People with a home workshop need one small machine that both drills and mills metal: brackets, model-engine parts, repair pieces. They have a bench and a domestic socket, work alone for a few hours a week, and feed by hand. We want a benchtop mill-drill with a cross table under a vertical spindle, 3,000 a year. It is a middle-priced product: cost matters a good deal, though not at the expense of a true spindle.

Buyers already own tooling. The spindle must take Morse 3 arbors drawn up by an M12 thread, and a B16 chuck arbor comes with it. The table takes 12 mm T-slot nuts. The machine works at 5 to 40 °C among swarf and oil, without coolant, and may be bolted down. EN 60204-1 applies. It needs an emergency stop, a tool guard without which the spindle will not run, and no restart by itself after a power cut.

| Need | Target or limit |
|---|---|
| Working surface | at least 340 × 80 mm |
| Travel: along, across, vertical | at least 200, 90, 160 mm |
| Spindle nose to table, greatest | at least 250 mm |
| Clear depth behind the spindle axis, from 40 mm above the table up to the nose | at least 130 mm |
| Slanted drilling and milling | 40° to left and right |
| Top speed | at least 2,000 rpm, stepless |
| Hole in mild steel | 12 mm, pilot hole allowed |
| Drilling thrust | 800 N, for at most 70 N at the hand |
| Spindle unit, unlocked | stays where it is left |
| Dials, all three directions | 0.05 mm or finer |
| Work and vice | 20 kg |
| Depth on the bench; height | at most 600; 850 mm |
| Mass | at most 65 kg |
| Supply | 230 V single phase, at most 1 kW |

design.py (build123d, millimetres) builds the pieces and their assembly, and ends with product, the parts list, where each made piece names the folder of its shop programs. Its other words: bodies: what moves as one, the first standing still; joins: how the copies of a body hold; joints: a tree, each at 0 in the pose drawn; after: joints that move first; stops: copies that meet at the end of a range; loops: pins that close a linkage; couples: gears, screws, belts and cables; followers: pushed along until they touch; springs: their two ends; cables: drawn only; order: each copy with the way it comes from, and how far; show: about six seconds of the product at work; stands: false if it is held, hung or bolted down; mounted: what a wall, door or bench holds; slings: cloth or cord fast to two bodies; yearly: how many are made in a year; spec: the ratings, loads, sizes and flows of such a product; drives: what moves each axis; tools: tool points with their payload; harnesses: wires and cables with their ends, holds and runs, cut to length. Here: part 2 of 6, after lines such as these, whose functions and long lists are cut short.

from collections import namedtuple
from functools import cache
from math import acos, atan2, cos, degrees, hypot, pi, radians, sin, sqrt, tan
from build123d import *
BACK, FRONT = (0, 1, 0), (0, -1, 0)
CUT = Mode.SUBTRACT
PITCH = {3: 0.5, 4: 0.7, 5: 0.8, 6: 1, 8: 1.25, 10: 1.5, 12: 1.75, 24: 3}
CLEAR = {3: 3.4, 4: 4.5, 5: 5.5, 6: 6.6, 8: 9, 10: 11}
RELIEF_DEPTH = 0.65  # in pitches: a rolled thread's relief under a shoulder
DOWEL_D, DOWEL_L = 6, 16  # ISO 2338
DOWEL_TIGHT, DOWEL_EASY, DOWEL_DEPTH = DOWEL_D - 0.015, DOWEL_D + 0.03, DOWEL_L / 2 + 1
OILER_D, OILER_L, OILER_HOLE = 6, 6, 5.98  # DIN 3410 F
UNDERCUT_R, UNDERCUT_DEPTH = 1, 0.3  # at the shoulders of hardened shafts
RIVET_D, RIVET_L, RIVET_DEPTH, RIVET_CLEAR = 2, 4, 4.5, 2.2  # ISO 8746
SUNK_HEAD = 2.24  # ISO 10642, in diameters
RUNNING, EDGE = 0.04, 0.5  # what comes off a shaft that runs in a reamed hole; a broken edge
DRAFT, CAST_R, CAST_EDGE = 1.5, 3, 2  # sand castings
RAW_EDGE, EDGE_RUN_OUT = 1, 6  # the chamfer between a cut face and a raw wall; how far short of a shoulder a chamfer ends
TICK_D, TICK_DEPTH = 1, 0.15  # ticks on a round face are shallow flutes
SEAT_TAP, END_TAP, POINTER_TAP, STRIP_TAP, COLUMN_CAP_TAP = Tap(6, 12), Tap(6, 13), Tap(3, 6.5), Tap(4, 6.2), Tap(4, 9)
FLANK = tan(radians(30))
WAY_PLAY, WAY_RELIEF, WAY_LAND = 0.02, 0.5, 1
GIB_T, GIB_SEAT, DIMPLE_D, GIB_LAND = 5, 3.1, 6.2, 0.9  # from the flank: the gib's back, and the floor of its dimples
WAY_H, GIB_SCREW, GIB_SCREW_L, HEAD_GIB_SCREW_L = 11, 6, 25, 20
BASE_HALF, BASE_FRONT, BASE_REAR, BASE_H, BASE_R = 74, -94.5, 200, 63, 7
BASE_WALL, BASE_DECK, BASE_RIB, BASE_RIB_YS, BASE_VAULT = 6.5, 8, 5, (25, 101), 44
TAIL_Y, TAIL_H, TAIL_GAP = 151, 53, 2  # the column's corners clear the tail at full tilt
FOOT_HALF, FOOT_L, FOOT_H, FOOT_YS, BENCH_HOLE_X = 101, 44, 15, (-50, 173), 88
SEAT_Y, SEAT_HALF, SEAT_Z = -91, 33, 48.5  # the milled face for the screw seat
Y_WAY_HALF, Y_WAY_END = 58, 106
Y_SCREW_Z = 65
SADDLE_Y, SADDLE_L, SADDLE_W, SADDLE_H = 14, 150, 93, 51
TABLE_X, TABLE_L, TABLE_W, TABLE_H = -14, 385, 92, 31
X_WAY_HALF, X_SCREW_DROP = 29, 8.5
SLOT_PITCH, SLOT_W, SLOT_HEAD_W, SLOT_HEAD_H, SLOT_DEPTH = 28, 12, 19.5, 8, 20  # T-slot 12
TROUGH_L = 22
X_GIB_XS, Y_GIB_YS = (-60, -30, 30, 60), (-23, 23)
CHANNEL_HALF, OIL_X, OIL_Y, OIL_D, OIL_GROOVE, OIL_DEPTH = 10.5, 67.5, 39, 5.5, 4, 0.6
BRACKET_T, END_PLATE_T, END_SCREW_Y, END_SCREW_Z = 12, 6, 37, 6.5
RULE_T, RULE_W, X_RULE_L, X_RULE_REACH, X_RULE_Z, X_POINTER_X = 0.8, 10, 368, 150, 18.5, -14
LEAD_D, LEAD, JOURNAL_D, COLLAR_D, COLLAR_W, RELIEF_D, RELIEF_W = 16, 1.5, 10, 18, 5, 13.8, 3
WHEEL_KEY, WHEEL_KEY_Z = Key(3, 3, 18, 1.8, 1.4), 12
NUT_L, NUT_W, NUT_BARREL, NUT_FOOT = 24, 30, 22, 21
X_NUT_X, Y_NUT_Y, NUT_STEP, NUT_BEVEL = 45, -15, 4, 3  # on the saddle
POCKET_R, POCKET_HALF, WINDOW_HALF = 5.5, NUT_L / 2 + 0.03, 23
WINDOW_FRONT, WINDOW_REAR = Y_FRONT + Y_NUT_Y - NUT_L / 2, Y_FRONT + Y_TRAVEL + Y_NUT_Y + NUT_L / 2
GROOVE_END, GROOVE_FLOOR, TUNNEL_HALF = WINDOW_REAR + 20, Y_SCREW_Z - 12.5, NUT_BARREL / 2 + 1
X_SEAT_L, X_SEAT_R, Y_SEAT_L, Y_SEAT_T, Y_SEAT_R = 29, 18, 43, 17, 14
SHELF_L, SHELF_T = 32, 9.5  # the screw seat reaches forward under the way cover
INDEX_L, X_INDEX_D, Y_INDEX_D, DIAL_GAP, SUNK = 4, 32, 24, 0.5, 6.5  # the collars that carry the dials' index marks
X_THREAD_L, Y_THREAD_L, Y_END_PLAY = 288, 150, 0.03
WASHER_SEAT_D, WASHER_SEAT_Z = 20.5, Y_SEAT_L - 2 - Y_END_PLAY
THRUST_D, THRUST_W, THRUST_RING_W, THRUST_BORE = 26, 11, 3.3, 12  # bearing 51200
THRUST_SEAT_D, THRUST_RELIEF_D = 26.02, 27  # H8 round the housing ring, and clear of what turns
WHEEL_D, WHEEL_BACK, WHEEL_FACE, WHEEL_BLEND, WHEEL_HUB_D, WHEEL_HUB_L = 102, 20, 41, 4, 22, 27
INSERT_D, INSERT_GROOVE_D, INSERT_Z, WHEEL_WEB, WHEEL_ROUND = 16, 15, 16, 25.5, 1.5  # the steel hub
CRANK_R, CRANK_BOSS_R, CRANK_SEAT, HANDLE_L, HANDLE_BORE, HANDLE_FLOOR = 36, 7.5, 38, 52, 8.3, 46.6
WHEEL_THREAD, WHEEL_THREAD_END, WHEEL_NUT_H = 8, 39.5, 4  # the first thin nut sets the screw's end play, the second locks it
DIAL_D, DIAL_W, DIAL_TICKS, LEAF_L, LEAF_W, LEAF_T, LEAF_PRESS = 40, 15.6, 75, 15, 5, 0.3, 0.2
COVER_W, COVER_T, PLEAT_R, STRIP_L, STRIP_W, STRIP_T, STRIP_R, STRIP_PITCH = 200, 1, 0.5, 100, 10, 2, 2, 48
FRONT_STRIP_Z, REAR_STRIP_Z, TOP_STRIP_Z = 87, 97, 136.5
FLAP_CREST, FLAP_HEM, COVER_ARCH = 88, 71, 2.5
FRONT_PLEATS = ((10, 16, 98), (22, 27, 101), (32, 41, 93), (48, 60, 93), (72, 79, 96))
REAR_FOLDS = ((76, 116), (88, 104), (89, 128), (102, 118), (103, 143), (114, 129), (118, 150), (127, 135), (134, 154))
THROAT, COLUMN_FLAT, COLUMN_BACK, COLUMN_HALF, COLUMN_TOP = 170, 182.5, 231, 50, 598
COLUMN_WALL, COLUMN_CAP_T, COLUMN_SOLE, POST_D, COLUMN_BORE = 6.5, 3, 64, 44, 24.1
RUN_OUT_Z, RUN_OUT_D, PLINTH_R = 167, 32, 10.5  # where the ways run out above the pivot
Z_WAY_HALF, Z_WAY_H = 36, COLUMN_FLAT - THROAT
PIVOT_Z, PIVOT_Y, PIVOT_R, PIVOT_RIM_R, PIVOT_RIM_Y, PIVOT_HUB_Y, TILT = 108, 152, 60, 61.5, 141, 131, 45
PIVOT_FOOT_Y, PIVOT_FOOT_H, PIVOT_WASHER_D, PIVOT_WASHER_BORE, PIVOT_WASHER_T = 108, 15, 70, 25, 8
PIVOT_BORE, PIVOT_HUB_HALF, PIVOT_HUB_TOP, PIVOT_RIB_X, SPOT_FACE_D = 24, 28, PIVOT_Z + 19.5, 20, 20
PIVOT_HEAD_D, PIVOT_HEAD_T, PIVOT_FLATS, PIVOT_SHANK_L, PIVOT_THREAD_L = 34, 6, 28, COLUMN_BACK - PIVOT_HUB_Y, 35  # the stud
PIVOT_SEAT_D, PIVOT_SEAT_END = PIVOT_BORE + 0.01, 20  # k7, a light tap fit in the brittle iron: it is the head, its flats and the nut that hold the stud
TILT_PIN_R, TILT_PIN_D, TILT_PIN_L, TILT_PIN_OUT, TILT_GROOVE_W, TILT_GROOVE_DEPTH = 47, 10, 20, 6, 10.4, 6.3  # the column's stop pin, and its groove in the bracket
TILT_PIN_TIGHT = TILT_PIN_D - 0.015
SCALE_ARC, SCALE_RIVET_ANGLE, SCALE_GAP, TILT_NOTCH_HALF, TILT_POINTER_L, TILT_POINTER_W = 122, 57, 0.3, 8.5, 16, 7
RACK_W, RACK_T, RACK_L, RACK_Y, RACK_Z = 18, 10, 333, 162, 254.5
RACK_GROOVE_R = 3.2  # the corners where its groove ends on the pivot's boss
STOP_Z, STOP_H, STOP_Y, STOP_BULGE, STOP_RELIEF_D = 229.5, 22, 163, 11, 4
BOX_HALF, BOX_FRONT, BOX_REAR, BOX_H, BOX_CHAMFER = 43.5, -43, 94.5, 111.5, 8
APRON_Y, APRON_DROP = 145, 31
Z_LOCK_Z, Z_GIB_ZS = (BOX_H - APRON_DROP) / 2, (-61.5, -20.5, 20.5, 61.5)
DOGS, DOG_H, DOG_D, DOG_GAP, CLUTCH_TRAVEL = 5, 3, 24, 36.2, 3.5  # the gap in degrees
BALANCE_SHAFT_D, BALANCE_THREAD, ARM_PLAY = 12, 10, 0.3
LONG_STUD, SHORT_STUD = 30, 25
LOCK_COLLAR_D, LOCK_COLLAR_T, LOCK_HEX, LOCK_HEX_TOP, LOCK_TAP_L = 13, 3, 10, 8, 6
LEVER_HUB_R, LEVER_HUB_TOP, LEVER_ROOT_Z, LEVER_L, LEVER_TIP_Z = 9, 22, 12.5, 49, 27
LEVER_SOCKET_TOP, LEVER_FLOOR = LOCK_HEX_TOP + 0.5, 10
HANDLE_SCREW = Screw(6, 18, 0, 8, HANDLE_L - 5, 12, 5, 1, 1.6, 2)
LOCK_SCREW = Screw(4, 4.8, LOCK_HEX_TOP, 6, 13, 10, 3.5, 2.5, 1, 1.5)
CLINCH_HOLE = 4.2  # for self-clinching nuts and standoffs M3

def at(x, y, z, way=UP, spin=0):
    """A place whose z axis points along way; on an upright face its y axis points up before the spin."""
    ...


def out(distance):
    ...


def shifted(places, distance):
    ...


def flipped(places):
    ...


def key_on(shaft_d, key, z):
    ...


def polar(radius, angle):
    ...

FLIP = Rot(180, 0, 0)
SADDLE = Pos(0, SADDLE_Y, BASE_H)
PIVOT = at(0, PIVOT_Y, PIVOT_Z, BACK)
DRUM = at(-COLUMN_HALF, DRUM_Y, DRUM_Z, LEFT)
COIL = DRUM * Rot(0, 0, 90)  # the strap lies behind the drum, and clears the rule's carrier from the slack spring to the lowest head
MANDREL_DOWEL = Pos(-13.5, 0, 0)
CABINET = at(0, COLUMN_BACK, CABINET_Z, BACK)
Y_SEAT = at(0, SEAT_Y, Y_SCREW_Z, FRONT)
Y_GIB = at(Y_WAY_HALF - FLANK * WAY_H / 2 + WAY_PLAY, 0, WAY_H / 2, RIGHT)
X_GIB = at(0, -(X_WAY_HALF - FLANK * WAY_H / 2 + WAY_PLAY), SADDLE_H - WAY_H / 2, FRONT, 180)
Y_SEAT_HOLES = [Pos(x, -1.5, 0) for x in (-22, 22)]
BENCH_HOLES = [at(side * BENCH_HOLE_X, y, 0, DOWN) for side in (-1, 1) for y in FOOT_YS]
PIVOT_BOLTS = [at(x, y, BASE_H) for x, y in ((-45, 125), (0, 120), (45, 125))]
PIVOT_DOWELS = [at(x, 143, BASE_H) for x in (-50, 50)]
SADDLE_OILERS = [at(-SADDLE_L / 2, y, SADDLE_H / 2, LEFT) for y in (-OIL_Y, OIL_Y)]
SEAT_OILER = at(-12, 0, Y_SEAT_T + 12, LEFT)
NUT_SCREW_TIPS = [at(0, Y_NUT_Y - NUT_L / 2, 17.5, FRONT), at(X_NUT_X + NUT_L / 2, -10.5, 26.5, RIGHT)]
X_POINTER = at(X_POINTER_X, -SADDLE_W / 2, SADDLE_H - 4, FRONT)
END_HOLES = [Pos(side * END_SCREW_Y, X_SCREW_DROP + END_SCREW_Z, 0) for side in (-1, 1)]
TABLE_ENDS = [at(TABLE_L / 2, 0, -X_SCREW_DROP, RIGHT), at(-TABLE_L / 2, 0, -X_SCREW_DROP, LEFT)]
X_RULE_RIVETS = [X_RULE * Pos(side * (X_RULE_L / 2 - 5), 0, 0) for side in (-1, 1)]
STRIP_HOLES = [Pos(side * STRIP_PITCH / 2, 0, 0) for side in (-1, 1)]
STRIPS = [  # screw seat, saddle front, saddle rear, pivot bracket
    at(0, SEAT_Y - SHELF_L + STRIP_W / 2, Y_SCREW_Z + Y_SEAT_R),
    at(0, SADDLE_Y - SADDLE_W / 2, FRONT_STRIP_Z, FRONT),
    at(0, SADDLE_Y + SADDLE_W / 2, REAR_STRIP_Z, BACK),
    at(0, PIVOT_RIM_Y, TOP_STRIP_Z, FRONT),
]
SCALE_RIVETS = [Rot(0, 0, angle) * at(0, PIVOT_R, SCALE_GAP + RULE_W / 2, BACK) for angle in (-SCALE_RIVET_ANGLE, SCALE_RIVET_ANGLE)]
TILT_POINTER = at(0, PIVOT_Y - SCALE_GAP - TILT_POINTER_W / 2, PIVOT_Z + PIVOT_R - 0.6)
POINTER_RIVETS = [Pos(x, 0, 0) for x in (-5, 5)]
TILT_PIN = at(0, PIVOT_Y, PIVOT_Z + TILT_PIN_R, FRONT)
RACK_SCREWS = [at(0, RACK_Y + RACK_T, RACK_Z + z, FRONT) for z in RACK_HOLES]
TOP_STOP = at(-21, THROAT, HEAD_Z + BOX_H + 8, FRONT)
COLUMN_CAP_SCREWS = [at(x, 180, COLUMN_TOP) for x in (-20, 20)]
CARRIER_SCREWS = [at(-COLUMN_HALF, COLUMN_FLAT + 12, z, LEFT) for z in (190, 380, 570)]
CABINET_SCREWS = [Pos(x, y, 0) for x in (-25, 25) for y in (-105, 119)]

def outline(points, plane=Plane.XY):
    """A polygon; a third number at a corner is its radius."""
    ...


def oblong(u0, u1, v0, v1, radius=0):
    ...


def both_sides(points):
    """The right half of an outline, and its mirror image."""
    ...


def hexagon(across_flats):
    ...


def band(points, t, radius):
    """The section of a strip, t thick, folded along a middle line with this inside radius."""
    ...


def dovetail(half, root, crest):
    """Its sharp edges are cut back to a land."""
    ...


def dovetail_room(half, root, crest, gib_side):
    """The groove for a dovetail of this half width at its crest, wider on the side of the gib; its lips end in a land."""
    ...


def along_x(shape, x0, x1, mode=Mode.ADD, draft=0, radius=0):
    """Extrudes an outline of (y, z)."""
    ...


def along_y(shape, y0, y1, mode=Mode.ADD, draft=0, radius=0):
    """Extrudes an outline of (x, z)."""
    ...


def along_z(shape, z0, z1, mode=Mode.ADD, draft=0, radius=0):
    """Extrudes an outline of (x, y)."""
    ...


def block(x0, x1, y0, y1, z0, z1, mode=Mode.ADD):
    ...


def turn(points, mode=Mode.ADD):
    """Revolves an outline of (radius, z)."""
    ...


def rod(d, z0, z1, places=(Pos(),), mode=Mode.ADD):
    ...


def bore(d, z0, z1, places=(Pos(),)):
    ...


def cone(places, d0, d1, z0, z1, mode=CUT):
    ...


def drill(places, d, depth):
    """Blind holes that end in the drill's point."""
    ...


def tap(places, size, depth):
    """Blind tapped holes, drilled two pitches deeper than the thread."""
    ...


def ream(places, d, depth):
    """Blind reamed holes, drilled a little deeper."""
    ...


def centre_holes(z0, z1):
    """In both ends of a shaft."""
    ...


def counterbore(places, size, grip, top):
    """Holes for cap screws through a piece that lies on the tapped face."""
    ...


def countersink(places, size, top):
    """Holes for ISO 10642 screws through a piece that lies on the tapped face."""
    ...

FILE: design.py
def keyseat(shaft_d, key, z, angle=0):
    with BuildSketch(Plane(Rot(0, 0, angle) * key_on(shaft_d, key, z))) as seat:
        SlotOverall(key.length, key.width, rotation=90)
    extrude(seat.sketch, key.seat, mode=CUT)


def keyway(bore_d, key, z0, z1, play=0):
    block(0, bore_d / 2 + key.way, -(key.width + play) / 2, (key.width + play) / 2, z0, z1, CUT)


def tick_length(k):
    return 5 if k % 10 == 0 else 4 if k % 5 == 0 else 2.5


def engrave(places):
    """One tick at each (number, place), running along the place's y axis."""
    add([place * Solid.make_box(0.2, tick_length(k), 0.6, Plane((-0.1, 0, -0.3))) for k, place in places], mode=CUT)


def flute(d, z0, z1, angles=(0,)):
    """Ticks along a round face; the first lies on +y."""
    bore(TICK_D, z0, z1, [Pos(*polar(d / 2 + TICK_D / 2 - TICK_DEPTH, 90 + angle), 0) for angle in angles])


def boss(radius, z0, z1, face, places=(Pos(),), draft=DRAFT, blend=CAST_EDGE):
    """Drafted bosses that rise from a plate's face in a fillet."""
    lean, toe = tan(radians(draft)), radius + blend + 0.2
    with BuildPart() as form:
        turn([(0, z0), (toe + lean * (face - z0), z0), (toe, face), (radius, face, blend), (radius - lean * (z1 - face), z1), (0, z1)])
    add([place * form.part for place in places])


def cove(height, d, radius=UNDERCUT_R):
    """A round groove in a shaft, down to this diameter."""
    with Locations(out(height)):
        Torus(d / 2 + radius, radius, mode=CUT)


def undercut(height, d, shoulder):
    """A round relief for the grinding wheel, which runs out into the shoulder."""
    turn([(d / 2, height), (d / 2, shoulder), (d / 2 + UNDERCUT_R, shoulder)])
    cove(height, d)


def index_collar(d, end):
    """The true end of a cast boss, next to a dial."""
    turn(oblong(d / 2, d, end - INDEX_L, end), CUT)


def dogs(z0, angle):
    """Cuts the gaps of a face clutch."""
    for k in range(DOGS):
        middle, half = angle + 360 * k / DOGS, DOG_GAP / 2
        along_z([polar(2, middle - half), polar(DOG_D, middle - half), polar(DOG_D, middle + half), polar(2, middle + half)], z0, z0 + DOG_H, CUT)


def pan(length, width, depth, t):
    """A sheet with four walls folded up, radius t, relieved and closed at the corners."""
    x, y = length / 2, width / 2
    along_y(band(both_sides([(t / 2 - x, depth), (t / 2 - x, t / 2)]), t, t), 2 * t - y, y - 2 * t)
    along_x(band(both_sides([(t / 2 - y, depth), (t / 2 - y, t / 2)]), t, t), 2 * t - x, x - 2 * t)
    for side in (-1, 1):
        block(side * x, side * (x - t), -y, y, 3 * t, depth)
        block(t + 0.2 - x, x - t - 0.2, side * y, side * (y - t), 3 * t, depth)


def rim(part, end):
    """The outer edges of the highest (-1) or lowest (0) flat face."""
    return part.faces().filter_by(Plane.XY).sort_by(Axis.Z)[end].outer_wire().edges()


def break_rim(plan, z, inward, y0, y1):
    """Chamfers a casting between y0 and y1, round the cut face at z; its metal lies above (inward = 1) or below (-1)."""
    deep, wide, reach = z + 2 * inward * RAW_EDGE, offset(plan, RAW_EDGE, kind=Kind.INTERSECTION, mode=Mode.PRIVATE), plan.bounding_box().size.X
    with BuildPart() as scrap:
        block(-reach, reach, y0, y1, deep, z)
        along_z(wide, deep, z, CUT, 45)
    add(scrap.part, mode=CUT)


# ---------------------------------------------------------------- standard parts

def shank(d, length):
    return [(d / 2, 0.1 * d - length), (0.4 * d, -length), (0, -length)]


@cache
def make_cap_screw(d, length):
    head, key = {3: (5.5, 2.5), 4: (7, 3), 5: (8.5, 4), 6: (10, 5), 8: (13, 6), 10: (16, 8)}[d]
    with BuildPart() as screw:
        turn([(0, d), (head / 2 - 0.08 * d, d), (head / 2, 0.9 * d), (head / 2, 0), (d / 2, 0), *shank(d, length)])
        along_z(hexagon(key), 0.45 * d, d, CUT)
    return screw.part


@cache
def make_low_cap_screw(length):
    """DIN 7984, M6."""
    with BuildPart() as screw:
        turn([(0, 4), (4.6, 4), (5, 3.6), (5, 0), (3, 0), *shank(6, length)])
        along_z(hexagon(4), 1, 4, CUT)
    return screw.part


@cache
def make_countersunk_screw(d, length):
    with BuildPart() as screw:
        turn([(0, 0), (SUNK_HEAD * d / 2, 0), (d / 2, -0.62 * d), *shank(d, length)])
        along_z(hexagon({4: 2.5, 6: 4}[d]), -0.44 * d, 0, CUT)
    return screw.part


@cache
def make_pan_screw(d, length):
    head, high = {2.9: (5.5, 2.4), 3: (5.6, 2.4), 4: (8, 3.1), 5: (9.5, 3.7)}[d]
    with BuildPart() as screw:
        turn([(0, high), (head / 2, high, high / 2), (head / 2, 0), (d / 2, 0), *shank(d, length)])
        for x, y in ((0.45 * d, 0.1 * d), (0.1 * d, 0.45 * d)):
            block(-x, x, -y, y, 0.4 * high, high, CUT)
    return screw.part


@cache
def make_button_screw(d, length):
    """ISO 7380."""
    head, high, key = {4: (7.6, 2.2, 2.5), 5: (9.5, 2.75, 3)}[d]
    with BuildPart() as screw:
        turn([(0, high), (0.4 * d, high), (0.75 * d, 0.4 * d, 0.75 * d), (head / 2, 0.1 * d), (head / 2, 0), (d / 2, 0), *shank(d, length)])
        along_z(hexagon(key), 0.2 * d, high, CUT)
    return screw.part


@cache
def make_set_screw(d, length):
    with BuildPart() as screw:
        turn([(0, 0), (d / 2, 0), *shank(d, length)])
        along_z(hexagon(d / 2), -d / 2, 0, CUT)
    return screw.part


@cache
def make_nut(d, across_flats, high):
    flat, corner = across_flats / 2, 0.6 * across_flats
    bevel = FLANK * (corner - flat)
    with BuildPart() as nut:
        turn([(0, 0), (flat - 0.1, 0), (corner, bevel), (corner, high - bevel), (flat - 0.1, high), (0, high)])
        along_z(hexagon(across_flats), 0, high, Mode.INTERSECT)
        bore(d, 0, high)
    return nut.part


@cache
def make_clinch_nut():
    with BuildPart() as nut:
        turn([(1.5, -0.9), (CLINCH_HOLE / 2, -0.9), (CLINCH_HOLE / 2, 0), (3.15, 0), (3.15, 1.5), (1.5, 1.5)])
    return nut.part


def make_dome_nut():
    with BuildPart() as nut:
        add(make_nut(10, 16, 8))
        turn([(5, 8), (7.6, 8), (7.6, 20, 7.3), (0, 20), (0, 12), (5, 12)])
    return nut.part


@cache
def make_ring(inside, outside, high, bore_radius=0, rim_radius=0):
    """Washers, spacers and bearing rings; also coil and wave springs at their fitted length, lock washers and spring pins."""
    with BuildPart() as ring:
        turn([(inside / 2, 0, bore_radius), (outside / 2, 0, rim_radius), (outside / 2, high, rim_radius), (inside / 2, high, bore_radius)])
    return ring.part


@cache
def make_key(size):
    with BuildPart() as key:
        with BuildSketch():
            SlotOverall(size.length, size.width, rotation=90)
        extrude(amount=size.high)
    return key.part


@cache
def make_circlip():
    """DIN 471, for a shaft of 12."""
    with BuildPart() as clip:
        rod(15, 0, 1)
        along_z(oblong(-4, 4, 4, 9, 1.5), 0, 1)
        bore(11.5, 0, 1)
        block(-0.6, 0.6, 0, 10, 0, 1, CUT)
        bore(1.7, 0, 1, [Pos(x, 7.3, 0) for x in (-2.3, 2.3)])
    return clip.part


@cache
def make_drive_rivet():
    with BuildPart() as rivet:
        turn([(0, 1.3), (1.8, 1.3, 1.2), (1.8, 0), (RIVET_D / 2, 0), *shank(RIVET_D, RIVET_L)])
    return rivet.part


def make_ball():
    with BuildPart() as ball:
        Sphere(2.5)
    return ball.part


@cache
def make_dowel(d=DOWEL_D, length=DOWEL_L):
    with BuildPart() as dowel:
        rod(d, 0, length)
        chamfer(dowel.edges().filter_by(GeomType.CIRCLE), d / 15)
    return dowel.part


@cache
def make_oiler():
    """A press-in sleeve, shut by a sprung ball."""
    with BuildPart() as oiler:
        turn([(0, -0.2), (1.5, -0.2, 1.2), (1.5, -1.6), (1.8, -1.6), (1.8, 0), (OILER_D / 2, 0), *shank(OILER_D, OILER_L)])
    return oiler.part


# ---------------------------------------------------------------- base, saddle and table

BASE_PLAN = oblong(-BASE_HALF, BASE_HALF, BASE_FRONT, BASE_REAR, BASE_R)
FOOT_PLANS = [oblong(-FOOT_HALF, FOOT_HALF, y - FOOT_L / 2, y + FOOT_L / 2, 4) for y in FOOT_YS]
SCREW_GROOVE = oblong(-CHANNEL_HALF, CHANNEL_HALF, BASE_FRONT - 10, GROOVE_END, 7.5)
NUT_WINDOW = oblong(-WINDOW_HALF, WINDOW_HALF, WINDOW_FRONT, WINDOW_REAR, 7.5)
SEAT_FACE = both_sides([(-SEAT_HALF, BASE_H + WAY_H), (-SEAT_HALF, SEAT_Z, POCKET_R)])


def base_shell(top):
    """Walls, deck and feet."""
    with BuildPart() as shell:
        along_z(BASE_PLAN, 0, top, draft=DRAFT)
        for plan in FOOT_PLANS:
            along_z(plan, 0, FOOT_H, draft=2 * DRAFT, radius=2)
        fillet([edge for edge in shell.edges().filter_by_position(Axis.Z, 1, FOOT_H + 1) if abs(abs(edge.center().X) - BASE_HALF) < 1], CAST_R)
    add(shell.part)


def base_sole():
    with BuildSketch() as sole:
        add([outline(plan) for plan in (BASE_PLAN, *FOOT_PLANS)])
        roots = [(side * BASE_HALF, y + end * FOOT_L / 2, 0) for side in (-1, 1) for y in FOOT_YS for end in (-1, 1)]
        fillet([sole.vertices().sort_by_distance(root)[0] for root in roots], CAST_R)
    return sole.sketch


def base_rim(z, front, rear=None):
    """The drafted walls at this height, from front to rear, or on round the base's end."""
    lean = z * tan(radians(DRAFT))
    return both_sides([(BASE_HALF - lean, front), (BASE_HALF - lean, rear) if rear else (BASE_HALF - lean, BASE_REAR - lean, BASE_R - lean)])


def base_rooms(sole, mode=CUT):
    """Three rooms between two cross ribs; the front ones are vaulted up into the dovetail."""
    inner, deck = BASE_HALF - BASE_WALL, BASE_H - BASE_DECK
    fronts = [SEAT_Y + BASE_RIB, *(y + BASE_RIB / 2 for y in BASE_RIB_YS)]
    rears = [*(y - BASE_RIB / 2 for y in BASE_RIB_YS), BASE_REAR - BASE_WALL]
    for front, rear, ceiling in zip(fronts, rears, (deck, deck, TAIL_H - BASE_DECK)):
        along_z(oblong(-inner, inner, front, rear, 8), sole, ceiling, mode, DRAFT, CAST_R)
    for front, rear in ((SEAT_Y + 19, rears[0] - 5), (fronts[1] + 5, rears[1] - 5)):
        along_z(oblong(-BASE_VAULT, BASE_VAULT, front, rear, 8), deck, deck + WAY_H, mode, DRAFT, CAST_R)
    # the front wall stands clear of the bench between its corners
    along_z(oblong(sole - 62, 62 - sole, BASE_FRONT - 10, BASE_FRONT + 20), sole, 3, mode, 45)


def make_base():
    with BuildPart() as base:
        base_shell(BASE_H)
        block(-BASE_HALF, BASE_HALF, TAIL_Y, BASE_REAR, TAIL_H, BASE_H, CUT)
        break_rim(base_sole(), 0, 1, BASE_FRONT - EDGE_RUN_OUT, BASE_REAR + EDGE_RUN_OUT)
        break_rim(outline(base_rim(BASE_H, BASE_FRONT, TAIL_Y)), BASE_H, -1, SEAT_Y, BASE_REAR)
        break_rim(outline(base_rim(TAIL_H, TAIL_Y)), TAIL_H, -1, TAIL_Y + EDGE_RUN_OUT, BASE_REAR)
        along_y(dovetail(Y_WAY_HALF, BASE_H, BASE_H + WAY_H), SEAT_Y, Y_WAY_END)
        chamfer(rim(base, -1), EDGE)
        base_rooms(0)
        along_y(SEAT_FACE, BASE_FRONT, SEAT_Y, CUT)
        # groove for the screw, and the window whose ends stop the nut
        for opening in (SCREW_GROOVE, NUT_WINDOW):
            along_z(opening, GROOVE_FLOOR, BASE_H + WAY_H, CUT)
        bore(CLEAR[10], -FOOT_H, 0, BENCH_HOLES)
        tap([Y_SEAT * hole for hole in Y_SEAT_HOLES], *SEAT_TAP)
        bore(10, TAIL_H - BASE_DECK - BASE_H, 0, PIVOT_BOLTS)
        ream(PIVOT_DOWELS, DOWEL_TIGHT, DOWEL_DEPTH)
    return base.part


Y_ROOM, X_ROOM = dovetail_room(Y_WAY_HALF, 0, WAY_H, 1), dovetail_room(X_WAY_HALF, SADDLE_H, SADDLE_H - WAY_H, -1)
Y_NUT_POCKET = oblong(-NUT_W / 2 - POCKET_R, NUT_W / 2 + POCKET_R, Y_NUT_Y - POCKET_HALF, Y_NUT_Y + POCKET_HALF, POCKET_R)
X_NUT_POCKET = oblong(X_NUT_X - POCKET_HALF, X_NUT_X + POCKET_HALF, -NUT_W / 2 - POCKET_R, NUT_W / 2 + POCKET_R, POCKET_R)
SADDLE_STRIP_HOLES = [SADDLE.inverse() * strip * hole for strip in STRIPS[1:3] for hole in STRIP_HOLES]


def make_saddle():
    x, y, low_screw, high_screw = SADDLE_L / 2, SADDLE_W / 2, Y_SCREW_Z - BASE_H, SADDLE_H - X_SCREW_DROP
    with BuildPart() as saddle:
        block(-x, x, -y, y, 0, SADDLE_H)
        chamfer(saddle.edges().filter_by(Axis.Z), 0.8)
        chamfer(rim(saddle, 0) + rim(saddle, -1), EDGE)
        along_y(Y_ROOM, -y, y, CUT)
        along_x(X_ROOM, -x, x, CUT)
        # channels for the lead screws and pockets for their nuts
        block(-CHANNEL_HALF, CHANNEL_HALF, -y, y, 0, low_screw + CHANNEL_HALF, CUT)
        block(-x, x, -CHANNEL_HALF, CHANNEL_HALF, high_screw - CHANNEL_HALF, SADDLE_H, CUT)
        along_z(Y_NUT_POCKET, 0, low_screw + NUT_FOOT, CUT)
        along_z(X_NUT_POCKET, high_screw - NUT_FOOT, SADDLE_H, CUT)
        bore(6, 0, 21, NUT_SCREW_TIPS)
        # gib screws and lock studs
        bore(GIB_SCREW, 0, GIB_SCREW_L, [*(Y_GIB * Pos(u, 0, 0) for u in (0, *Y_GIB_YS)), *(X_GIB * Pos(u, 0, 0) for u in (0, *X_GIB_XS))])
        tap([X_POINTER], *POINTER_TAP)
        tap(SADDLE_STRIP_HOLES, *STRIP_TAP)
        # two oilers feed a groove in each sliding face through four upright drillings
        with BuildSketch(), GridLocations(2 * OIL_X, 0, 2, 1):
            SlotCenterToCenter(2 * OIL_Y, OIL_GROOVE, rotation=90)
        with BuildSketch(Plane.XY.offset(SADDLE_H - OIL_DEPTH)), GridLocations(0, 2 * OIL_Y, 1, 2):
            SlotCenterToCenter(2 * OIL_X, OIL_GROOVE)
        extrude(amount=OIL_DEPTH, mode=CUT)
        bore(OIL_D, 0, SADDLE_H, GridLocations(2 * OIL_X, 2 * OIL_Y, 2, 2))
        drill(SADDLE_OILERS, OILER_HOLE, OILER_L + 1)
    return saddle.part


def make_table():
    x, y, floor = TABLE_L / 2, TABLE_W / 2, TABLE_H - SLOT_DEPTH
    slot = both_sides([(SLOT_HEAD_W / 2, floor), (SLOT_HEAD_W / 2, floor + SLOT_HEAD_H), (SLOT_W / 2, floor + SLOT_HEAD_H), (SLOT_W / 2, TABLE_H)])
    with BuildPart() as table:
        block(-x, x, -y, y, 0, TABLE_H)
        chamfer(table.edges().filter_by(Axis.X), EDGE)
        along_x(dovetail(X_WAY_HALF, 0, -WAY_H), -x, x)
        for k in (-1, 0, 1):
            along_x([(u + k * SLOT_PITCH, v) for u, v in slot], -x, x, CUT)
        for side in (-1, 1):
            # troughs where the T-nuts go in
            block(side * x, side * (x - TROUGH_L), -SLOT_PITCH - SLOT_W / 2, SLOT_PITCH + SLOT_W / 2, floor, TABLE_H, CUT)
        # channel for the screw and its nut
        block(-x, x, -TUNNEL_HALF, TUNNEL_HALF, -WAY_H, TUNNEL_HALF - X_SCREW_DROP, CUT)
        # the dovetail's crest and the mouths of the slots are broken
        crest, *_, top = table.edges().group_by(Axis.Z)
        chamfer([*crest.filter_by(Axis.X), *(edge for edge in top if abs(edge.center().Y) < SLOT_PITCH + SLOT_HEAD_W / 2)], EDGE)
        tap([end * hole for end in TABLE_ENDS for hole in END_HOLES], *END_TAP)
        drill(X_RULE_RIVETS, RIVET_D, RIVET_DEPTH)
    return table.part


def gib_section(high):
    """Its two sharp edges are cut back to a land."""
    edge, rise, back = high / 2, high / 2 * FLANK, GIB_LAND * FLANK
    return [(GIB_LAND - edge, back - rise), (edge, rise), (edge, rise + GIB_T - back), (edge - GIB_LAND, rise + GIB_T - back), (-edge, GIB_T - rise), (-edge, back - rise)]


def gib(length, high, dimples):
    """A strip that lies on the dovetail's flank; the screws' tips stand in flat dimples and locate it."""
    with BuildPart() as strip:
        along_x(gib_section(high), -length / 2, length / 2)
        bore(DIMPLE_D, GIB_SEAT, 2 * GIB_T, [Pos(x, 0, 0) for x in (0, *dimples)])
    return strip.part


def make_saddle_gib():
    return gib(SADDLE_W - 1, WAY_H - 0.6, Y_GIB_YS)


def make_table_gib():
    return gib(SADDLE_L - 1, WAY_H - 0.6, X_GIB_XS)


def make_head_gib():
    return gib(BOX_H + APRON_DROP - 1, Z_WAY_H - 0.6, Z_GIB_ZS)


def make_stop_gib():
    return gib(STOP_H, Z_WAY_H - 0.6, ())


def feed_nut():
    with BuildPart() as nut:
        barrel = NUT_BARREL / 2
        along_z(both_sides([(NUT_W / 2, -NUT_FOOT), (NUT_W / 2, -NUT_STEP), (barrel, -NUT_STEP), (barrel, barrel - NUT_BEVEL), (barrel - NUT_BEVEL, barrel)]),
                -NUT_L / 2, NUT_L / 2)
        bore(LEAD_D, -NUT_L / 2, NUT_L / 2)
    return nut.part


def make_table_nut():
    """Right-hand thread."""
    return feed_nut()


def make_saddle_nut():
    """Left-hand thread."""
    return feed_nut()


def lead_screw(seat, thread):
    """From the handwheel's hub at z = 0: the journal through the seat, a collar, a relief and the thread."""
    journal, major, back = (JOURNAL_D - RUNNING) / 2, LEAD_D / 2, -seat - COLLAR_W
    start, end, stub, tip = back - RELIEF_W, back - RELIEF_W - thread, WHEEL_THREAD / 2, WHEEL_THREAD_END
    with BuildPart() as screw:
        turn([(0, tip), (stub - 0.8, tip), (stub, tip - 0.8), (stub, WHEEL_HUB_L - 2), (journal, WHEEL_HUB_L - 2), (journal, -seat), (COLLAR_D / 2, -seat),
              (COLLAR_D / 2, back), (RELIEF_D / 2, back), (RELIEF_D / 2, start), (major, start), (major, end + 1), (major - 1, end), (0, end)])
        centre_holes(end, tip)
        keyseat(JOURNAL_D, WHEEL_KEY, WHEEL_KEY_Z)
    return screw.part


def make_table_lead_screw():
    return lead_screw(X_SEAT_L, X_THREAD_L)


def make_saddle_lead_screw():
    return lead_screw(Y_SEAT_L + Y_END_PLAY, Y_THREAD_L)


SEAT_STRIP_HOLES = [Y_SEAT.inverse() * STRIPS[0] * hole for hole in STRIP_HOLES]


def screw_seat_body(stock=0):
    along_z(oblong(1 - SEAT_HALF, SEAT_HALF - 1, -10, Y_SEAT_R + 3.8, 2), -stock, Y_SEAT_T, draft=DRAFT, radius=1)
    along_z(oblong(1.5 - SEAT_HALF, SEAT_HALF - 1.5, Y_SEAT_R - SHELF_T - 0.8, Y_SEAT_R + 3.3, 2.5), 0, SHELF_L, draft=DRAFT, radius=1)
    boss(Y_SEAT_R - 0.1, -stock, Y_SEAT_L - DIAL_GAP + stock, Y_SEAT_T)


def make_screw_seat():
    """The plain bearing of the saddle's screw, on the front of the base."""
    with BuildPart() as seat:
        screw_seat_body()
        split(bisect_by=Plane.XZ.offset(-Y_SEAT_R))
        index_collar(Y_INDEX_D, Y_SEAT_L - DIAL_GAP)
        bore(JOURNAL_D, 0, Y_SEAT_L)
        bore(WASHER_SEAT_D, WASHER_SEAT_Z, Y_SEAT_L)
        counterbore(Y_SEAT_HOLES, SEAT_TAP.size, Y_SEAT_T - SUNK, Y_SEAT_T)
        tap(SEAT_STRIP_HOLES, *STRIP_TAP)
        bore(OILER_HOLE, SEAT_OILER.position.X, 2, [SEAT_OILER])
    return seat.part


def make_index_ring():
    """Pressed on the screw seat, it brings the index mark up level with the dial's ticks."""
    with BuildPart() as ring:
        turn(oblong((Y_INDEX_D - 0.05) / 2, DIAL_D / 2, 0, INDEX_L))
        flute(DIAL_D, 0, INDEX_L)
    return ring.part


def table_bracket_body(stock=0):
    along_z(oblong(-TABLE_W / 2, TABLE_W / 2, -4.5, X_SCREW_DROP + TABLE_H, 2.5), -stock, BRACKET_T, draft=DRAFT, radius=2)
    boss(X_SEAT_R, -stock, X_SEAT_L - DIAL_GAP + stock, BRACKET_T)


def make_table_bracket():
    """The right end of the table, with the screw's two thrust bearings and, in their grease, its plain bearing; its lower edge meets the saddle."""
    with BuildPart() as bracket:
        table_bracket_body()
        index_collar(X_INDEX_D, X_SEAT_L - DIAL_GAP)
        flute(X_INDEX_D, X_SEAT_L - INDEX_L, X_SEAT_L)
        bore(JOURNAL_D, 0, X_SEAT_L)
        for z in (0, X_SEAT_L - THRUST_W):
            bore(THRUST_SEAT_D, z, z + THRUST_W)
        bore(THRUST_RELIEF_D, THRUST_RING_W - THRUST_W, 0, [FLIP, out(X_SEAT_L)])
        counterbore(END_HOLES, END_TAP.size, BRACKET_T - SUNK, BRACKET_T)
    return bracket.part


def make_table_end_plate():
    """The left end of the table; its tongue meets the saddle."""
    with BuildPart() as plate:
        along_z(both_sides([(20, -5, 1), (20, X_SCREW_DROP + 0.5, 2), (TABLE_W / 2, X_SCREW_DROP + 0.5, 1), (TABLE_W / 2, X_SCREW_DROP + TABLE_H, 1)]), 0, END_PLATE_T)
        bore(CLEAR[END_TAP.size], 0, END_PLATE_T, END_HOLES)
    return plate.part


@cache
def make_wheel_hub():
    """The handwheel is moulded over its knurled and grooved end; the dial turns on the other."""
    seat, neck, groove = WHEEL_HUB_D / 2 - 0.05, INSERT_D / 2, INSERT_GROOVE_D / 2
    with BuildPart() as hub:
        turn([(0, 0), (seat - 0.5, 0), (seat, 1), (seat, INSERT_Z), (groove, INSERT_Z), (groove, INSERT_Z + 3), (neck, INSERT_Z + 3), (neck, WHEEL_HUB_L), (0, WHEEL_HUB_L)])
        bore(JOURNAL_D, 0, WHEEL_HUB_L)
        keyway(JOURNAL_D, WHEEL_KEY, 0, WHEEL_HUB_L)
    return hub.part


@cache
def make_handwheel():
    radius, neck, groove, web, crank = WHEEL_D / 2, INSERT_D / 2, INSERT_GROOVE_D / 2, WHEEL_WEB, [Pos(CRANK_R, 0, 0)]
    with BuildPart() as wheel:
        turn([(groove, INSERT_Z), (15, INSERT_Z, 1), (16, WHEEL_BACK, 1), (radius + 0.2, WHEEL_BACK, WHEEL_ROUND), (radius - 0.2, WHEEL_FACE, WHEEL_ROUND),
              (radius - 5.5, WHEEL_FACE, 1), (radius - 6.5, web, WHEEL_BLEND), (11.5, web), (11, WHEEL_HUB_L - 0.3), (neck, WHEEL_HUB_L - 0.3), (neck, INSERT_Z + 3), (groove, INSERT_Z + 3)])
        boss(CRANK_BOSS_R, WHEEL_BACK + 3, CRANK_SEAT, web, crank, blend=WHEEL_BLEND)
        cone(crank, 6.6, 6.2, web, CRANK_SEAT)
        # pocket for the handle's nut
        along_z([(CRANK_R + x, y) for x, y in hexagon(10.4)], WHEEL_BACK, web, CUT, draft=1)
    return wheel.part


@cache
def make_wheel_handle():
    with BuildPart() as handle:
        turn([(0, 0), (7, 0, 0.5), (7, 3, 0.5), (6, 4.5, 2), (6.3, 12, 30), (8.8, HANDLE_L - 9, 40), (8.3, HANDLE_L, 1.5), (6.4, HANDLE_L), (6.3, HANDLE_FLOOR), (0, HANDLE_FLOOR)])
        bore(HANDLE_BORE, 0, HANDLE_FLOOR)
    return handle.part


def shoulder_screw(size, thread_l, seat, shank_d, shank_l, head_d, head_h, crown, slot_w, slot_h):
    neck, top, head = seat + shank_l, seat + shank_l + head_h, head_d / 2
    with BuildPart() as screw:
        turn([(0, top), (head, top, crown), (head, neck), (shank_d / 2, neck), (shank_d / 2, seat), (size / 2, seat), *shank(size, thread_l - seat)])
        turn(oblong(size / 2 - RELIEF_DEPTH * PITCH[size], size / 2, seat - PITCH[size], seat), CUT)
        block(-head, head, -slot_w / 2, slot_w / 2, top - slot_h, top, CUT)
    return screw.part


@cache
def make_handle_screw():
    return shoulder_screw(*HANDLE_SCREW)


def dial(d, hub_d, width, ticks):
    """A graduated ring, with every fifth tick long; a leaf in its recess drags on the hub."""
    recess = 2 * hypot(hub_d / 2 - LEAF_PRESS + LEAF_T, LEAF_L / 2)
    with BuildPart() as ring:
        rod(d, 0, width)
        chamfer(rim(ring, -1), 0.8)
        bore(hub_d, 0, width)
        bore(recess, width - LEAF_W - 0.1, width)
        for k in range(1, 6):
            flute(d, 0, tick_length(k), [360 * j / ticks for j in range(k, ticks + 1, 5)])
    return ring.part


@cache
def make_feed_dial():
    """0.02 a tick."""
    return dial(DIAL_D, WHEEL_HUB_D, DIAL_W, DIAL_TICKS)


@cache
def make_dial_leaf_spring():
    with BuildPart() as leaf:
        block(-LEAF_L / 2, LEAF_L / 2, -LEAF_W / 2, LEAF_W / 2, 0, LEAF_T)
    return leaf.part


def rule(length, reach):
    with BuildPart() as strip:
        along_z(oblong(-length / 2, length / 2, -RULE_W / 2, RULE_W / 2), 0, RULE_T)
        bore(RIVET_CLEAR, 0, RULE_T, [Pos(side * (length / 2 - 5), 0, 0) for side in (-1, 1)])
        engrave([(k, Pos(k, -RULE_W / 2, RULE_T)) for k in range(-reach, reach + 1)])
    return strip.part


def make_table_rule():
    return rule(X_RULE_L, X_RULE_REACH)


def make_table_pointer():
    with BuildPart() as pointer:
        along_z(both_sides([(5, -4, 1), (5, 2), (0.5, 17)]), 0, RULE_T)
        bore(CLEAR[3], 0, RULE_T)
    return pointer.part

def front_pleats():
    face, seat, low = SADDLE_Y - SADDLE_W / 2 - COVER_T / 2, STRIPS[0].position.Y, Y_SCREW_Z + Y_SEAT_R + COVER_T / 2
    folds = [(face, FRONT_STRIP_Z + 9), (face, low), (face - 6.5, low)]
    for crest, valley, height in FRONT_PLEATS:
        folds += [(face - crest, height), (face - valley, low)]
    return [*folds, (seat - 6, low), (seat - 8, FLAP_CREST), (seat - 10, FLAP_HEM)]


def make_front_way_cover():
    """Pleated rubber from the saddle to the screw seat; its last flap is arched over the seat's boss."""
    (crest, _), (flap, hem) = front_pleats()[-2:]
    arch = [(-COVER_W / 2, hem - 1), (0, Y_SCREW_Z + Y_SEAT_R + COVER_ARCH, COVER_W), (COVER_W / 2, hem - 1)]
    with BuildPart() as cover:
        along_x(band(front_pleats(), COVER_T, PLEAT_R), -COVER_W / 2, COVER_W / 2)
        bore(CLEAR[4], 0, COVER_T, [strip * hole for strip in STRIPS[:2] for hole in STRIP_HOLES])
        along_y(arch, flap - COVER_T, crest + COVER_T, CUT)
    return cover.part


def rear_pleats():
    start, end = SADDLE_Y + SADDLE_W / 2 + COVER_T / 2, PIVOT_RIM_Y - COVER_T / 2
    return [(start, REAR_STRIP_Z + 6), (start, REAR_STRIP_Z - 7), (REAR_FOLDS[0][0] - 1, REAR_STRIP_Z - 7), *REAR_FOLDS, (end, TOP_STRIP_Z + 7.5), (end, TOP_STRIP_Z - 5.5)]


def make_rear_way_cover():
    """Pleated rubber that climbs from the saddle to the pivot bracket."""
    with BuildPart() as cover:
        along_x(band(rear_pleats(), COVER_T, PLEAT_R), -COVER_W / 2, COVER_W / 2)
        bore(CLEAR[4], 0, COVER_T, [strip * hole for strip in STRIPS[2:] for hole in STRIP_HOLES])
    return cover.part


@cache
def make_cover_strip():
    with BuildPart() as strip:
        along_z(oblong(-STRIP_L / 2, STRIP_L / 2, -STRIP_W / 2, STRIP_W / 2, STRIP_R), 0, STRIP_T)
        bore(CLEAR[4], 0, STRIP_T, STRIP_HOLES)
    return strip.part


# ---------------------------------------------------------------- lock levers

def lock_stud(length):
    collar = LOCK_COLLAR_D / 2
    with BuildPart() as stud:
        turn([(0, LOCK_COLLAR_T), (collar, LOCK_COLLAR_T), (collar, 0.6), (collar - 0.6, 0), (GIB_SCREW / 2, 0), *shank(GIB_SCREW, length)])
        along_z(hexagon(LOCK_HEX), LOCK_COLLAR_T, LOCK_HEX_TOP)
        tap([out(LOCK_HEX_TOP)], 4, LOCK_TAP_L)
    return stud.part


@cache
def make_long_lock_stud():
    return lock_stud(LONG_STUD)


@cache
def make_short_lock_stud():
    return lock_stud(SHORT_STUD)


def lever_section(x, z, half, high, radius, lean=0):
    return Pos(x, 0, z) * Rot(0, -lean, 0) * outline(both_sides([(half, 0), (half - 0.05 * high, high, radius)]), Plane.YZ)


@cache
def make_lock_handle():
    """Lifted against its spring, it leaves the stud's hexagon and can be set at another angle."""
    with BuildPart() as hollow:  # on the lever's inner side
        loft([lever_section(11.5, LEVER_ROOT_Z - 1, 4.1, 9, 1, -3), lever_section(LEVER_L - 3, LEVER_TIP_Z - 2, 1.9, 4.6, 1, 10)], ruled=True)
        fillet([edge for end in (0, -1) for edge in hollow.faces().sort_by(Axis.X)[end].edges()], EDGE)
    with BuildPart() as hex_socket:
        along_z(hexagon(LOCK_HEX + 0.6), 0, LEVER_SOCKET_TOP, draft=DRAFT)
        fillet(hex_socket.edges(), EDGE)
    with BuildPart() as handle:
        turn([(0, LOCK_COLLAR_T), (LEVER_HUB_R - 0.2, LOCK_COLLAR_T, 1), (LEVER_HUB_R, LEVER_ROOT_Z), (LEVER_HUB_R - 0.3, LEVER_HUB_TOP, 1.5), (0, LEVER_HUB_TOP)])
        loft([lever_section(4, LEVER_ROOT_Z, 6.6, 8.5, 1.5), lever_section(LEVER_HUB_R + 1, LEVER_ROOT_Z, 6.2, 10, 1.5),
              lever_section(LEVER_L, LEVER_TIP_Z, 3.6, 5.5, 1.5, 10)], ruled=True)
        add([hollow.part, hex_socket.part], mode=CUT)
        cone([Pos()], LOCK_SCREW.shank_d + 0.3, LOCK_SCREW.shank_d + 0.5, LOCK_HEX_TOP, LEVER_FLOOR)
        cone([Pos()], LOCK_SCREW.head_d + 0.1, LOCK_SCREW.head_d + 0.8, LEVER_FLOOR, LEVER_HUB_TOP + 1)
    return handle.part


@cache
def make_lock_screw():
    return shoulder_screw(*LOCK_SCREW)


# ---------------------------------------------------------------- column

STUD_SLOT = oblong(-PIVOT_FLATS / 2 - 0.1, PIVOT_FLATS / 2 + 0.1, PIVOT_Z - PIVOT_HEAD_D / 2 - 0.5, PIVOT_HUB_TOP + 9, 8)
TILT_NOTCH = both_sides([(TILT_NOTCH_HALF, PIVOT_RIM_Y), (TILT_NOTCH_HALF, PIVOT_Y)])


def pivot_bracket_body(stock=0):
    """A round-topped plate on a foot."""
    sole, foot_top, back = BASE_H - 5, BASE_H + PIVOT_FOOT_H + 3, PIVOT_Y + stock
    with BuildSketch() as plate:
        with BuildLine():
            Polyline((-PIVOT_RIM_R, PIVOT_Z), (-PIVOT_RIM_R, sole), (PIVOT_RIM_R, sole), (PIVOT_RIM_R, PIVOT_Z))
            CenterArc((0, PIVOT_Z), PIVOT_RIM_R, 0, 180)
        make_face()
    with BuildPart() as body:
        along_y(plate.sketch, back, PIVOT_FOOT_Y - 1, draft=DRAFT)
        along_x([(0, 0), (PIVOT_FOOT_Y, 0), (PIVOT_FOOT_Y, foot_top - 1, CAST_R), (PIVOT_RIM_Y, foot_top, CAST_R + 1), (PIVOT_RIM_Y, COLUMN_TOP), (0, COLUMN_TOP)],
                -PIVOT_RIM_R, PIVOT_RIM_R, CUT)
        fillet(body.edges(Select.NEW), CAST_EDGE)
        along_y(oblong(-PIVOT_HUB_HALF, PIVOT_HUB_HALF, BASE_H, PIVOT_HUB_TOP, 12), back, PIVOT_HUB_Y, draft=DRAFT, radius=CAST_EDGE)
        fillet(body.edges(Select.NEW), CAST_R)
        for x in (-PIVOT_RIB_X, PIVOT_RIB_X):
            loft([outline(oblong(x - half, x + half, BASE_H + 3, top, 2.5), Plane.XZ.offset(-y))
                  for y, half, top in ((PIVOT_HUB_Y + 2, 3.7, PIVOT_Z), (PIVOT_FOOT_Y + 5, 3, foot_top - 2))], ruled=True)
            fillet(body.edges(Select.NEW), CAST_EDGE)
    return body.part


def tilt_groove():
    """Its ends meet the column's pin squarely, at full tilt."""
    half = TILT - degrees((TILT_GROOVE_W - TILT_PIN_D) / 2 / TILT_PIN_R)
    with BuildLine() as middle:
        CenterArc((0, PIVOT_Z), TILT_PIN_R, 90 - half, 2 * half)
    with BuildSketch() as groove:
        SlotArc(middle.edge(), TILT_GROOVE_W)
    return groove.sketch


def make_pivot_bracket():
    with BuildPart() as bracket:
        add(pivot_bracket_body())
        split(bisect_by=Plane.XY.offset(BASE_H))
        chamfer(bracket.faces().sort_by(Axis.Y)[-1].edges().sort_by(Axis.Z)[1:], RAW_EDGE)
        bore(PIVOT_BORE, PIVOT_HUB_Y - PIVOT_Y, 0, [PIVOT])
        # the stud's head has two flats and lies in a slot
        along_y(STUD_SLOT, PIVOT_HUB_Y, PIVOT_HUB_Y + PIVOT_HEAD_T, CUT)
        along_y(tilt_groove(), PIVOT_Y, PIVOT_Y - TILT_GROOVE_DEPTH, CUT)
        bore(CLEAR[10], 0, PIVOT_FOOT_H, PIVOT_BOLTS)
        bore(SPOT_FACE_D, PIVOT_FOOT_H, 2 * PIVOT_FOOT_H, PIVOT_BOLTS)
        ream(flipped(PIVOT_DOWELS), DOWEL_EASY, DOWEL_DEPTH)
        along_z(TILT_NOTCH, TILT_POINTER.position.Z, PIVOT_Z + PIVOT_RIM_R, CUT)
        drill([TILT_POINTER * hole for hole in POINTER_RIVETS], RIVET_D, RIVET_DEPTH)
        tap([STRIPS[3] * hole for hole in STRIP_HOLES], *STRIP_TAP)
    return bracket.part


def make_pivot_stud():
    head, seat, plain, end = PIVOT_HEAD_D / 2, PIVOT_SEAT_D / 2, PIVOT_BORE / 2, PIVOT_SHANK_L + PIVOT_THREAD_L
    with BuildPart() as stud:
        turn([(0, 0), (head - 1, 0), (head, 1), (head, PIVOT_HEAD_T), (seat, PIVOT_HEAD_T), (seat, PIVOT_SEAT_END), (plain, PIVOT_SEAT_END + 1),
              (plain, end - 2), (plain - 2, end), (0, end)])
        for side in (-1, 1):
            block(side * PIVOT_FLATS / 2, side * PIVOT_HEAD_D, -head, head, 0, PIVOT_HEAD_T, CUT)
    return stud.part


def make_pivot_washer():
    inside, outside = PIVOT_WASHER_BORE / 2, PIVOT_WASHER_D / 2
    with BuildPart() as washer:
        turn([(inside, 0), (outside, 0), (outside, 3), (23, PIVOT_WASHER_T), (inside, PIVOT_WASHER_T)])
    return washer.part


COLUMN_CORNER = PIVOT_Z + COLUMN_HALF - (PIVOT_Z - TAIL_H - TAIL_GAP) / sin(radians(TILT))
COLUMN_FOOT = [(25, COLUMN_SOLE), (COLUMN_HALF, COLUMN_CORNER)]
COLUMN_SIDES = both_sides([*COLUMN_FOOT, (COLUMN_HALF, COLUMN_TOP)])
COLUMN_CORE = both_sides([(COLUMN_HALF - COLUMN_WALL, COLUMN_FLAT + COLUMN_WALL, 5), (COLUMN_HALF - COLUMN_WALL - 1, COLUMN_BACK - COLUMN_WALL, 5)])
RACK_GROOVE = oblong(-RACK_W / 2 - 0.05, RACK_W / 2 + 0.05, PIVOT_Z + PIVOT_R + 0.5, COLUMN_TOP + 10, RACK_GROOVE_R)
EAR_SLOPE = [(COLUMN_HALF + 4, COLUMN_FLAT), (PIVOT_R + 4, COLUMN_FLAT - 10)]
Z_ROOT = Z_WAY_HALF - FLANK * Z_WAY_H
# the long edges of flats, crest and rack groove: x, y, and the height at which their chamfers run out above the boss
COLUMN_EDGES = [(x, y, PIVOT_Z + sqrt((PIVOT_R + EDGE_RUN_OUT) ** 2 - x ** 2)) for x, y in ((COLUMN_HALF, COLUMN_FLAT), (Z_WAY_HALF - WAY_LAND, THROAT), (RACK_GROOVE[1][0], THROAT))]


def column_post():
    """Joins the front and back walls, and takes the pivot's clamping force."""
    front, back, radius = COLUMN_FLAT + COLUMN_WALL - PIVOT_Y, COLUMN_BACK - COLUMN_WALL - PIVOT_Y, POST_D / 2
    with BuildPart() as post:
        turn([(0, front - 1), (radius + 5, front - 1), (radius + 5, front), (radius, front, CAST_R),
              (radius + 1, back, CAST_R), (radius + 5, back), (radius + 5, back + 1), (0, back + 1)])
    return PIVOT * post.part


def friction_face():
    """Round, and trimmed below so that it clears the base."""
    with BuildSketch() as face:
        with Locations((0, PIVOT_Z)):
            Circle(PIVOT_R)
        add(outline(both_sides([*COLUMN_FOOT, (PIVOT_R + 1, COLUMN_CORNER + 14), (PIVOT_R + 1, COLUMN_TOP)])), mode=Mode.INTERSECT)
    return face.sketch


def plinth():
    """What stands ahead of the column's flats: the dovetail, and the boss that it runs into."""
    with BuildSketch() as plan:
        add([friction_face(), outline(oblong(WAY_LAND - Z_WAY_HALF, Z_WAY_HALF - WAY_LAND, PIVOT_Z, COLUMN_TOP))])
        fillet(plan.vertices().filter_by_position(Axis.Y, PIVOT_Z + 1, PIVOT_Z + PIVOT_R), PLINTH_R)
    return plan.sketch


def make_column():
    cutter = Z_ROOT + RUN_OUT_D / 2
    with BuildPart() as column:
        along_y(COLUMN_SIDES, COLUMN_FLAT, COLUMN_BACK)
        chamfer(column.faces().sort_by(Axis.Y)[-1].edges(), EDGE)
        along_y(plinth(), THROAT, COLUMN_FLAT)
        along_y(friction_face(), PIVOT_Y, THROAT)
        for side in (-1, 1):
            along_z([(side * x, y) for x, y in (*EAR_SLOPE, (EAR_SLOPE[1][0], COLUMN_FLAT))], COLUMN_SOLE, PIVOT_Z + PIVOT_R, CUT)
            # the flanks, and their run-out
            along_z([(side * x, y) for x, y in ((Z_ROOT, COLUMN_FLAT), (cutter, COLUMN_FLAT), (cutter, THROAT), (Z_WAY_HALF, THROAT))], RUN_OUT_Z, COLUMN_TOP, CUT)
            cone([at(side * cutter, COLUMN_FLAT, RUN_OUT_Z, FRONT, 90)], RUN_OUT_D, RUN_OUT_D - 2 * FLANK * Z_WAY_H, 0, Z_WAY_H)
        along_y(RACK_GROOVE, THROAT, RACK_Y + RACK_T, CUT)
        for x, y, z in COLUMN_EDGES:
            for u in (-x, x):
                along_z([(u - EDGE, y), (u, y - EDGE), (u + EDGE, y), (u, y + EDGE)], z, COLUMN_TOP, CUT)
        # cored from end to end
        along_z(COLUMN_CORE, COLUMN_SOLE, COLUMN_TOP, CUT)
        add(column_post())
        bore(COLUMN_BORE, 0, COLUMN_BACK - PIVOT_Y, [PIVOT])
        ream([TILT_PIN], TILT_PIN_TIGHT, TILT_PIN_L - TILT_PIN_OUT)
        bore(BALANCE_SHAFT_D, -2 * COLUMN_HALF, 0, [DRUM])
        bore(DOWEL_TIGHT, -2 * COLUMN_WALL, 0, [COIL * MANDREL_DOWEL])
        bore(6, -Z_WAY_H - COLUMN_WALL, 0, [*RACK_SCREWS, TOP_STOP])
        tap(COLUMN_CAP_SCREWS, *COLUMN_CAP_TAP)
        bore(4, -2 * COLUMN_WALL, 0, CARRIER_SCREWS)
        bore(5, -COLUMN_WALL, 0, [CABINET * hole for hole in CABINET_SCREWS])
        drill([PIVOT * hole for hole in SCALE_RIVETS], RIVET_D, RIVET_DEPTH)
    return column.part


def make_column_cap():
    with BuildPart() as cap:
        along_z(both_sides([(Z_WAY_HALF, THROAT, 1), (Z_WAY_HALF, COLUMN_FLAT, 1.5), (COLUMN_HALF, COLUMN_FLAT, 1), (COLUMN_HALF, COLUMN_BACK - 0.3, 1)]), 0, COLUMN_CAP_T)
        countersink(shifted(COLUMN_CAP_SCREWS, -COLUMN_TOP), COLUMN_CAP_TAP.size, COLUMN_CAP_T)
    return cap.part
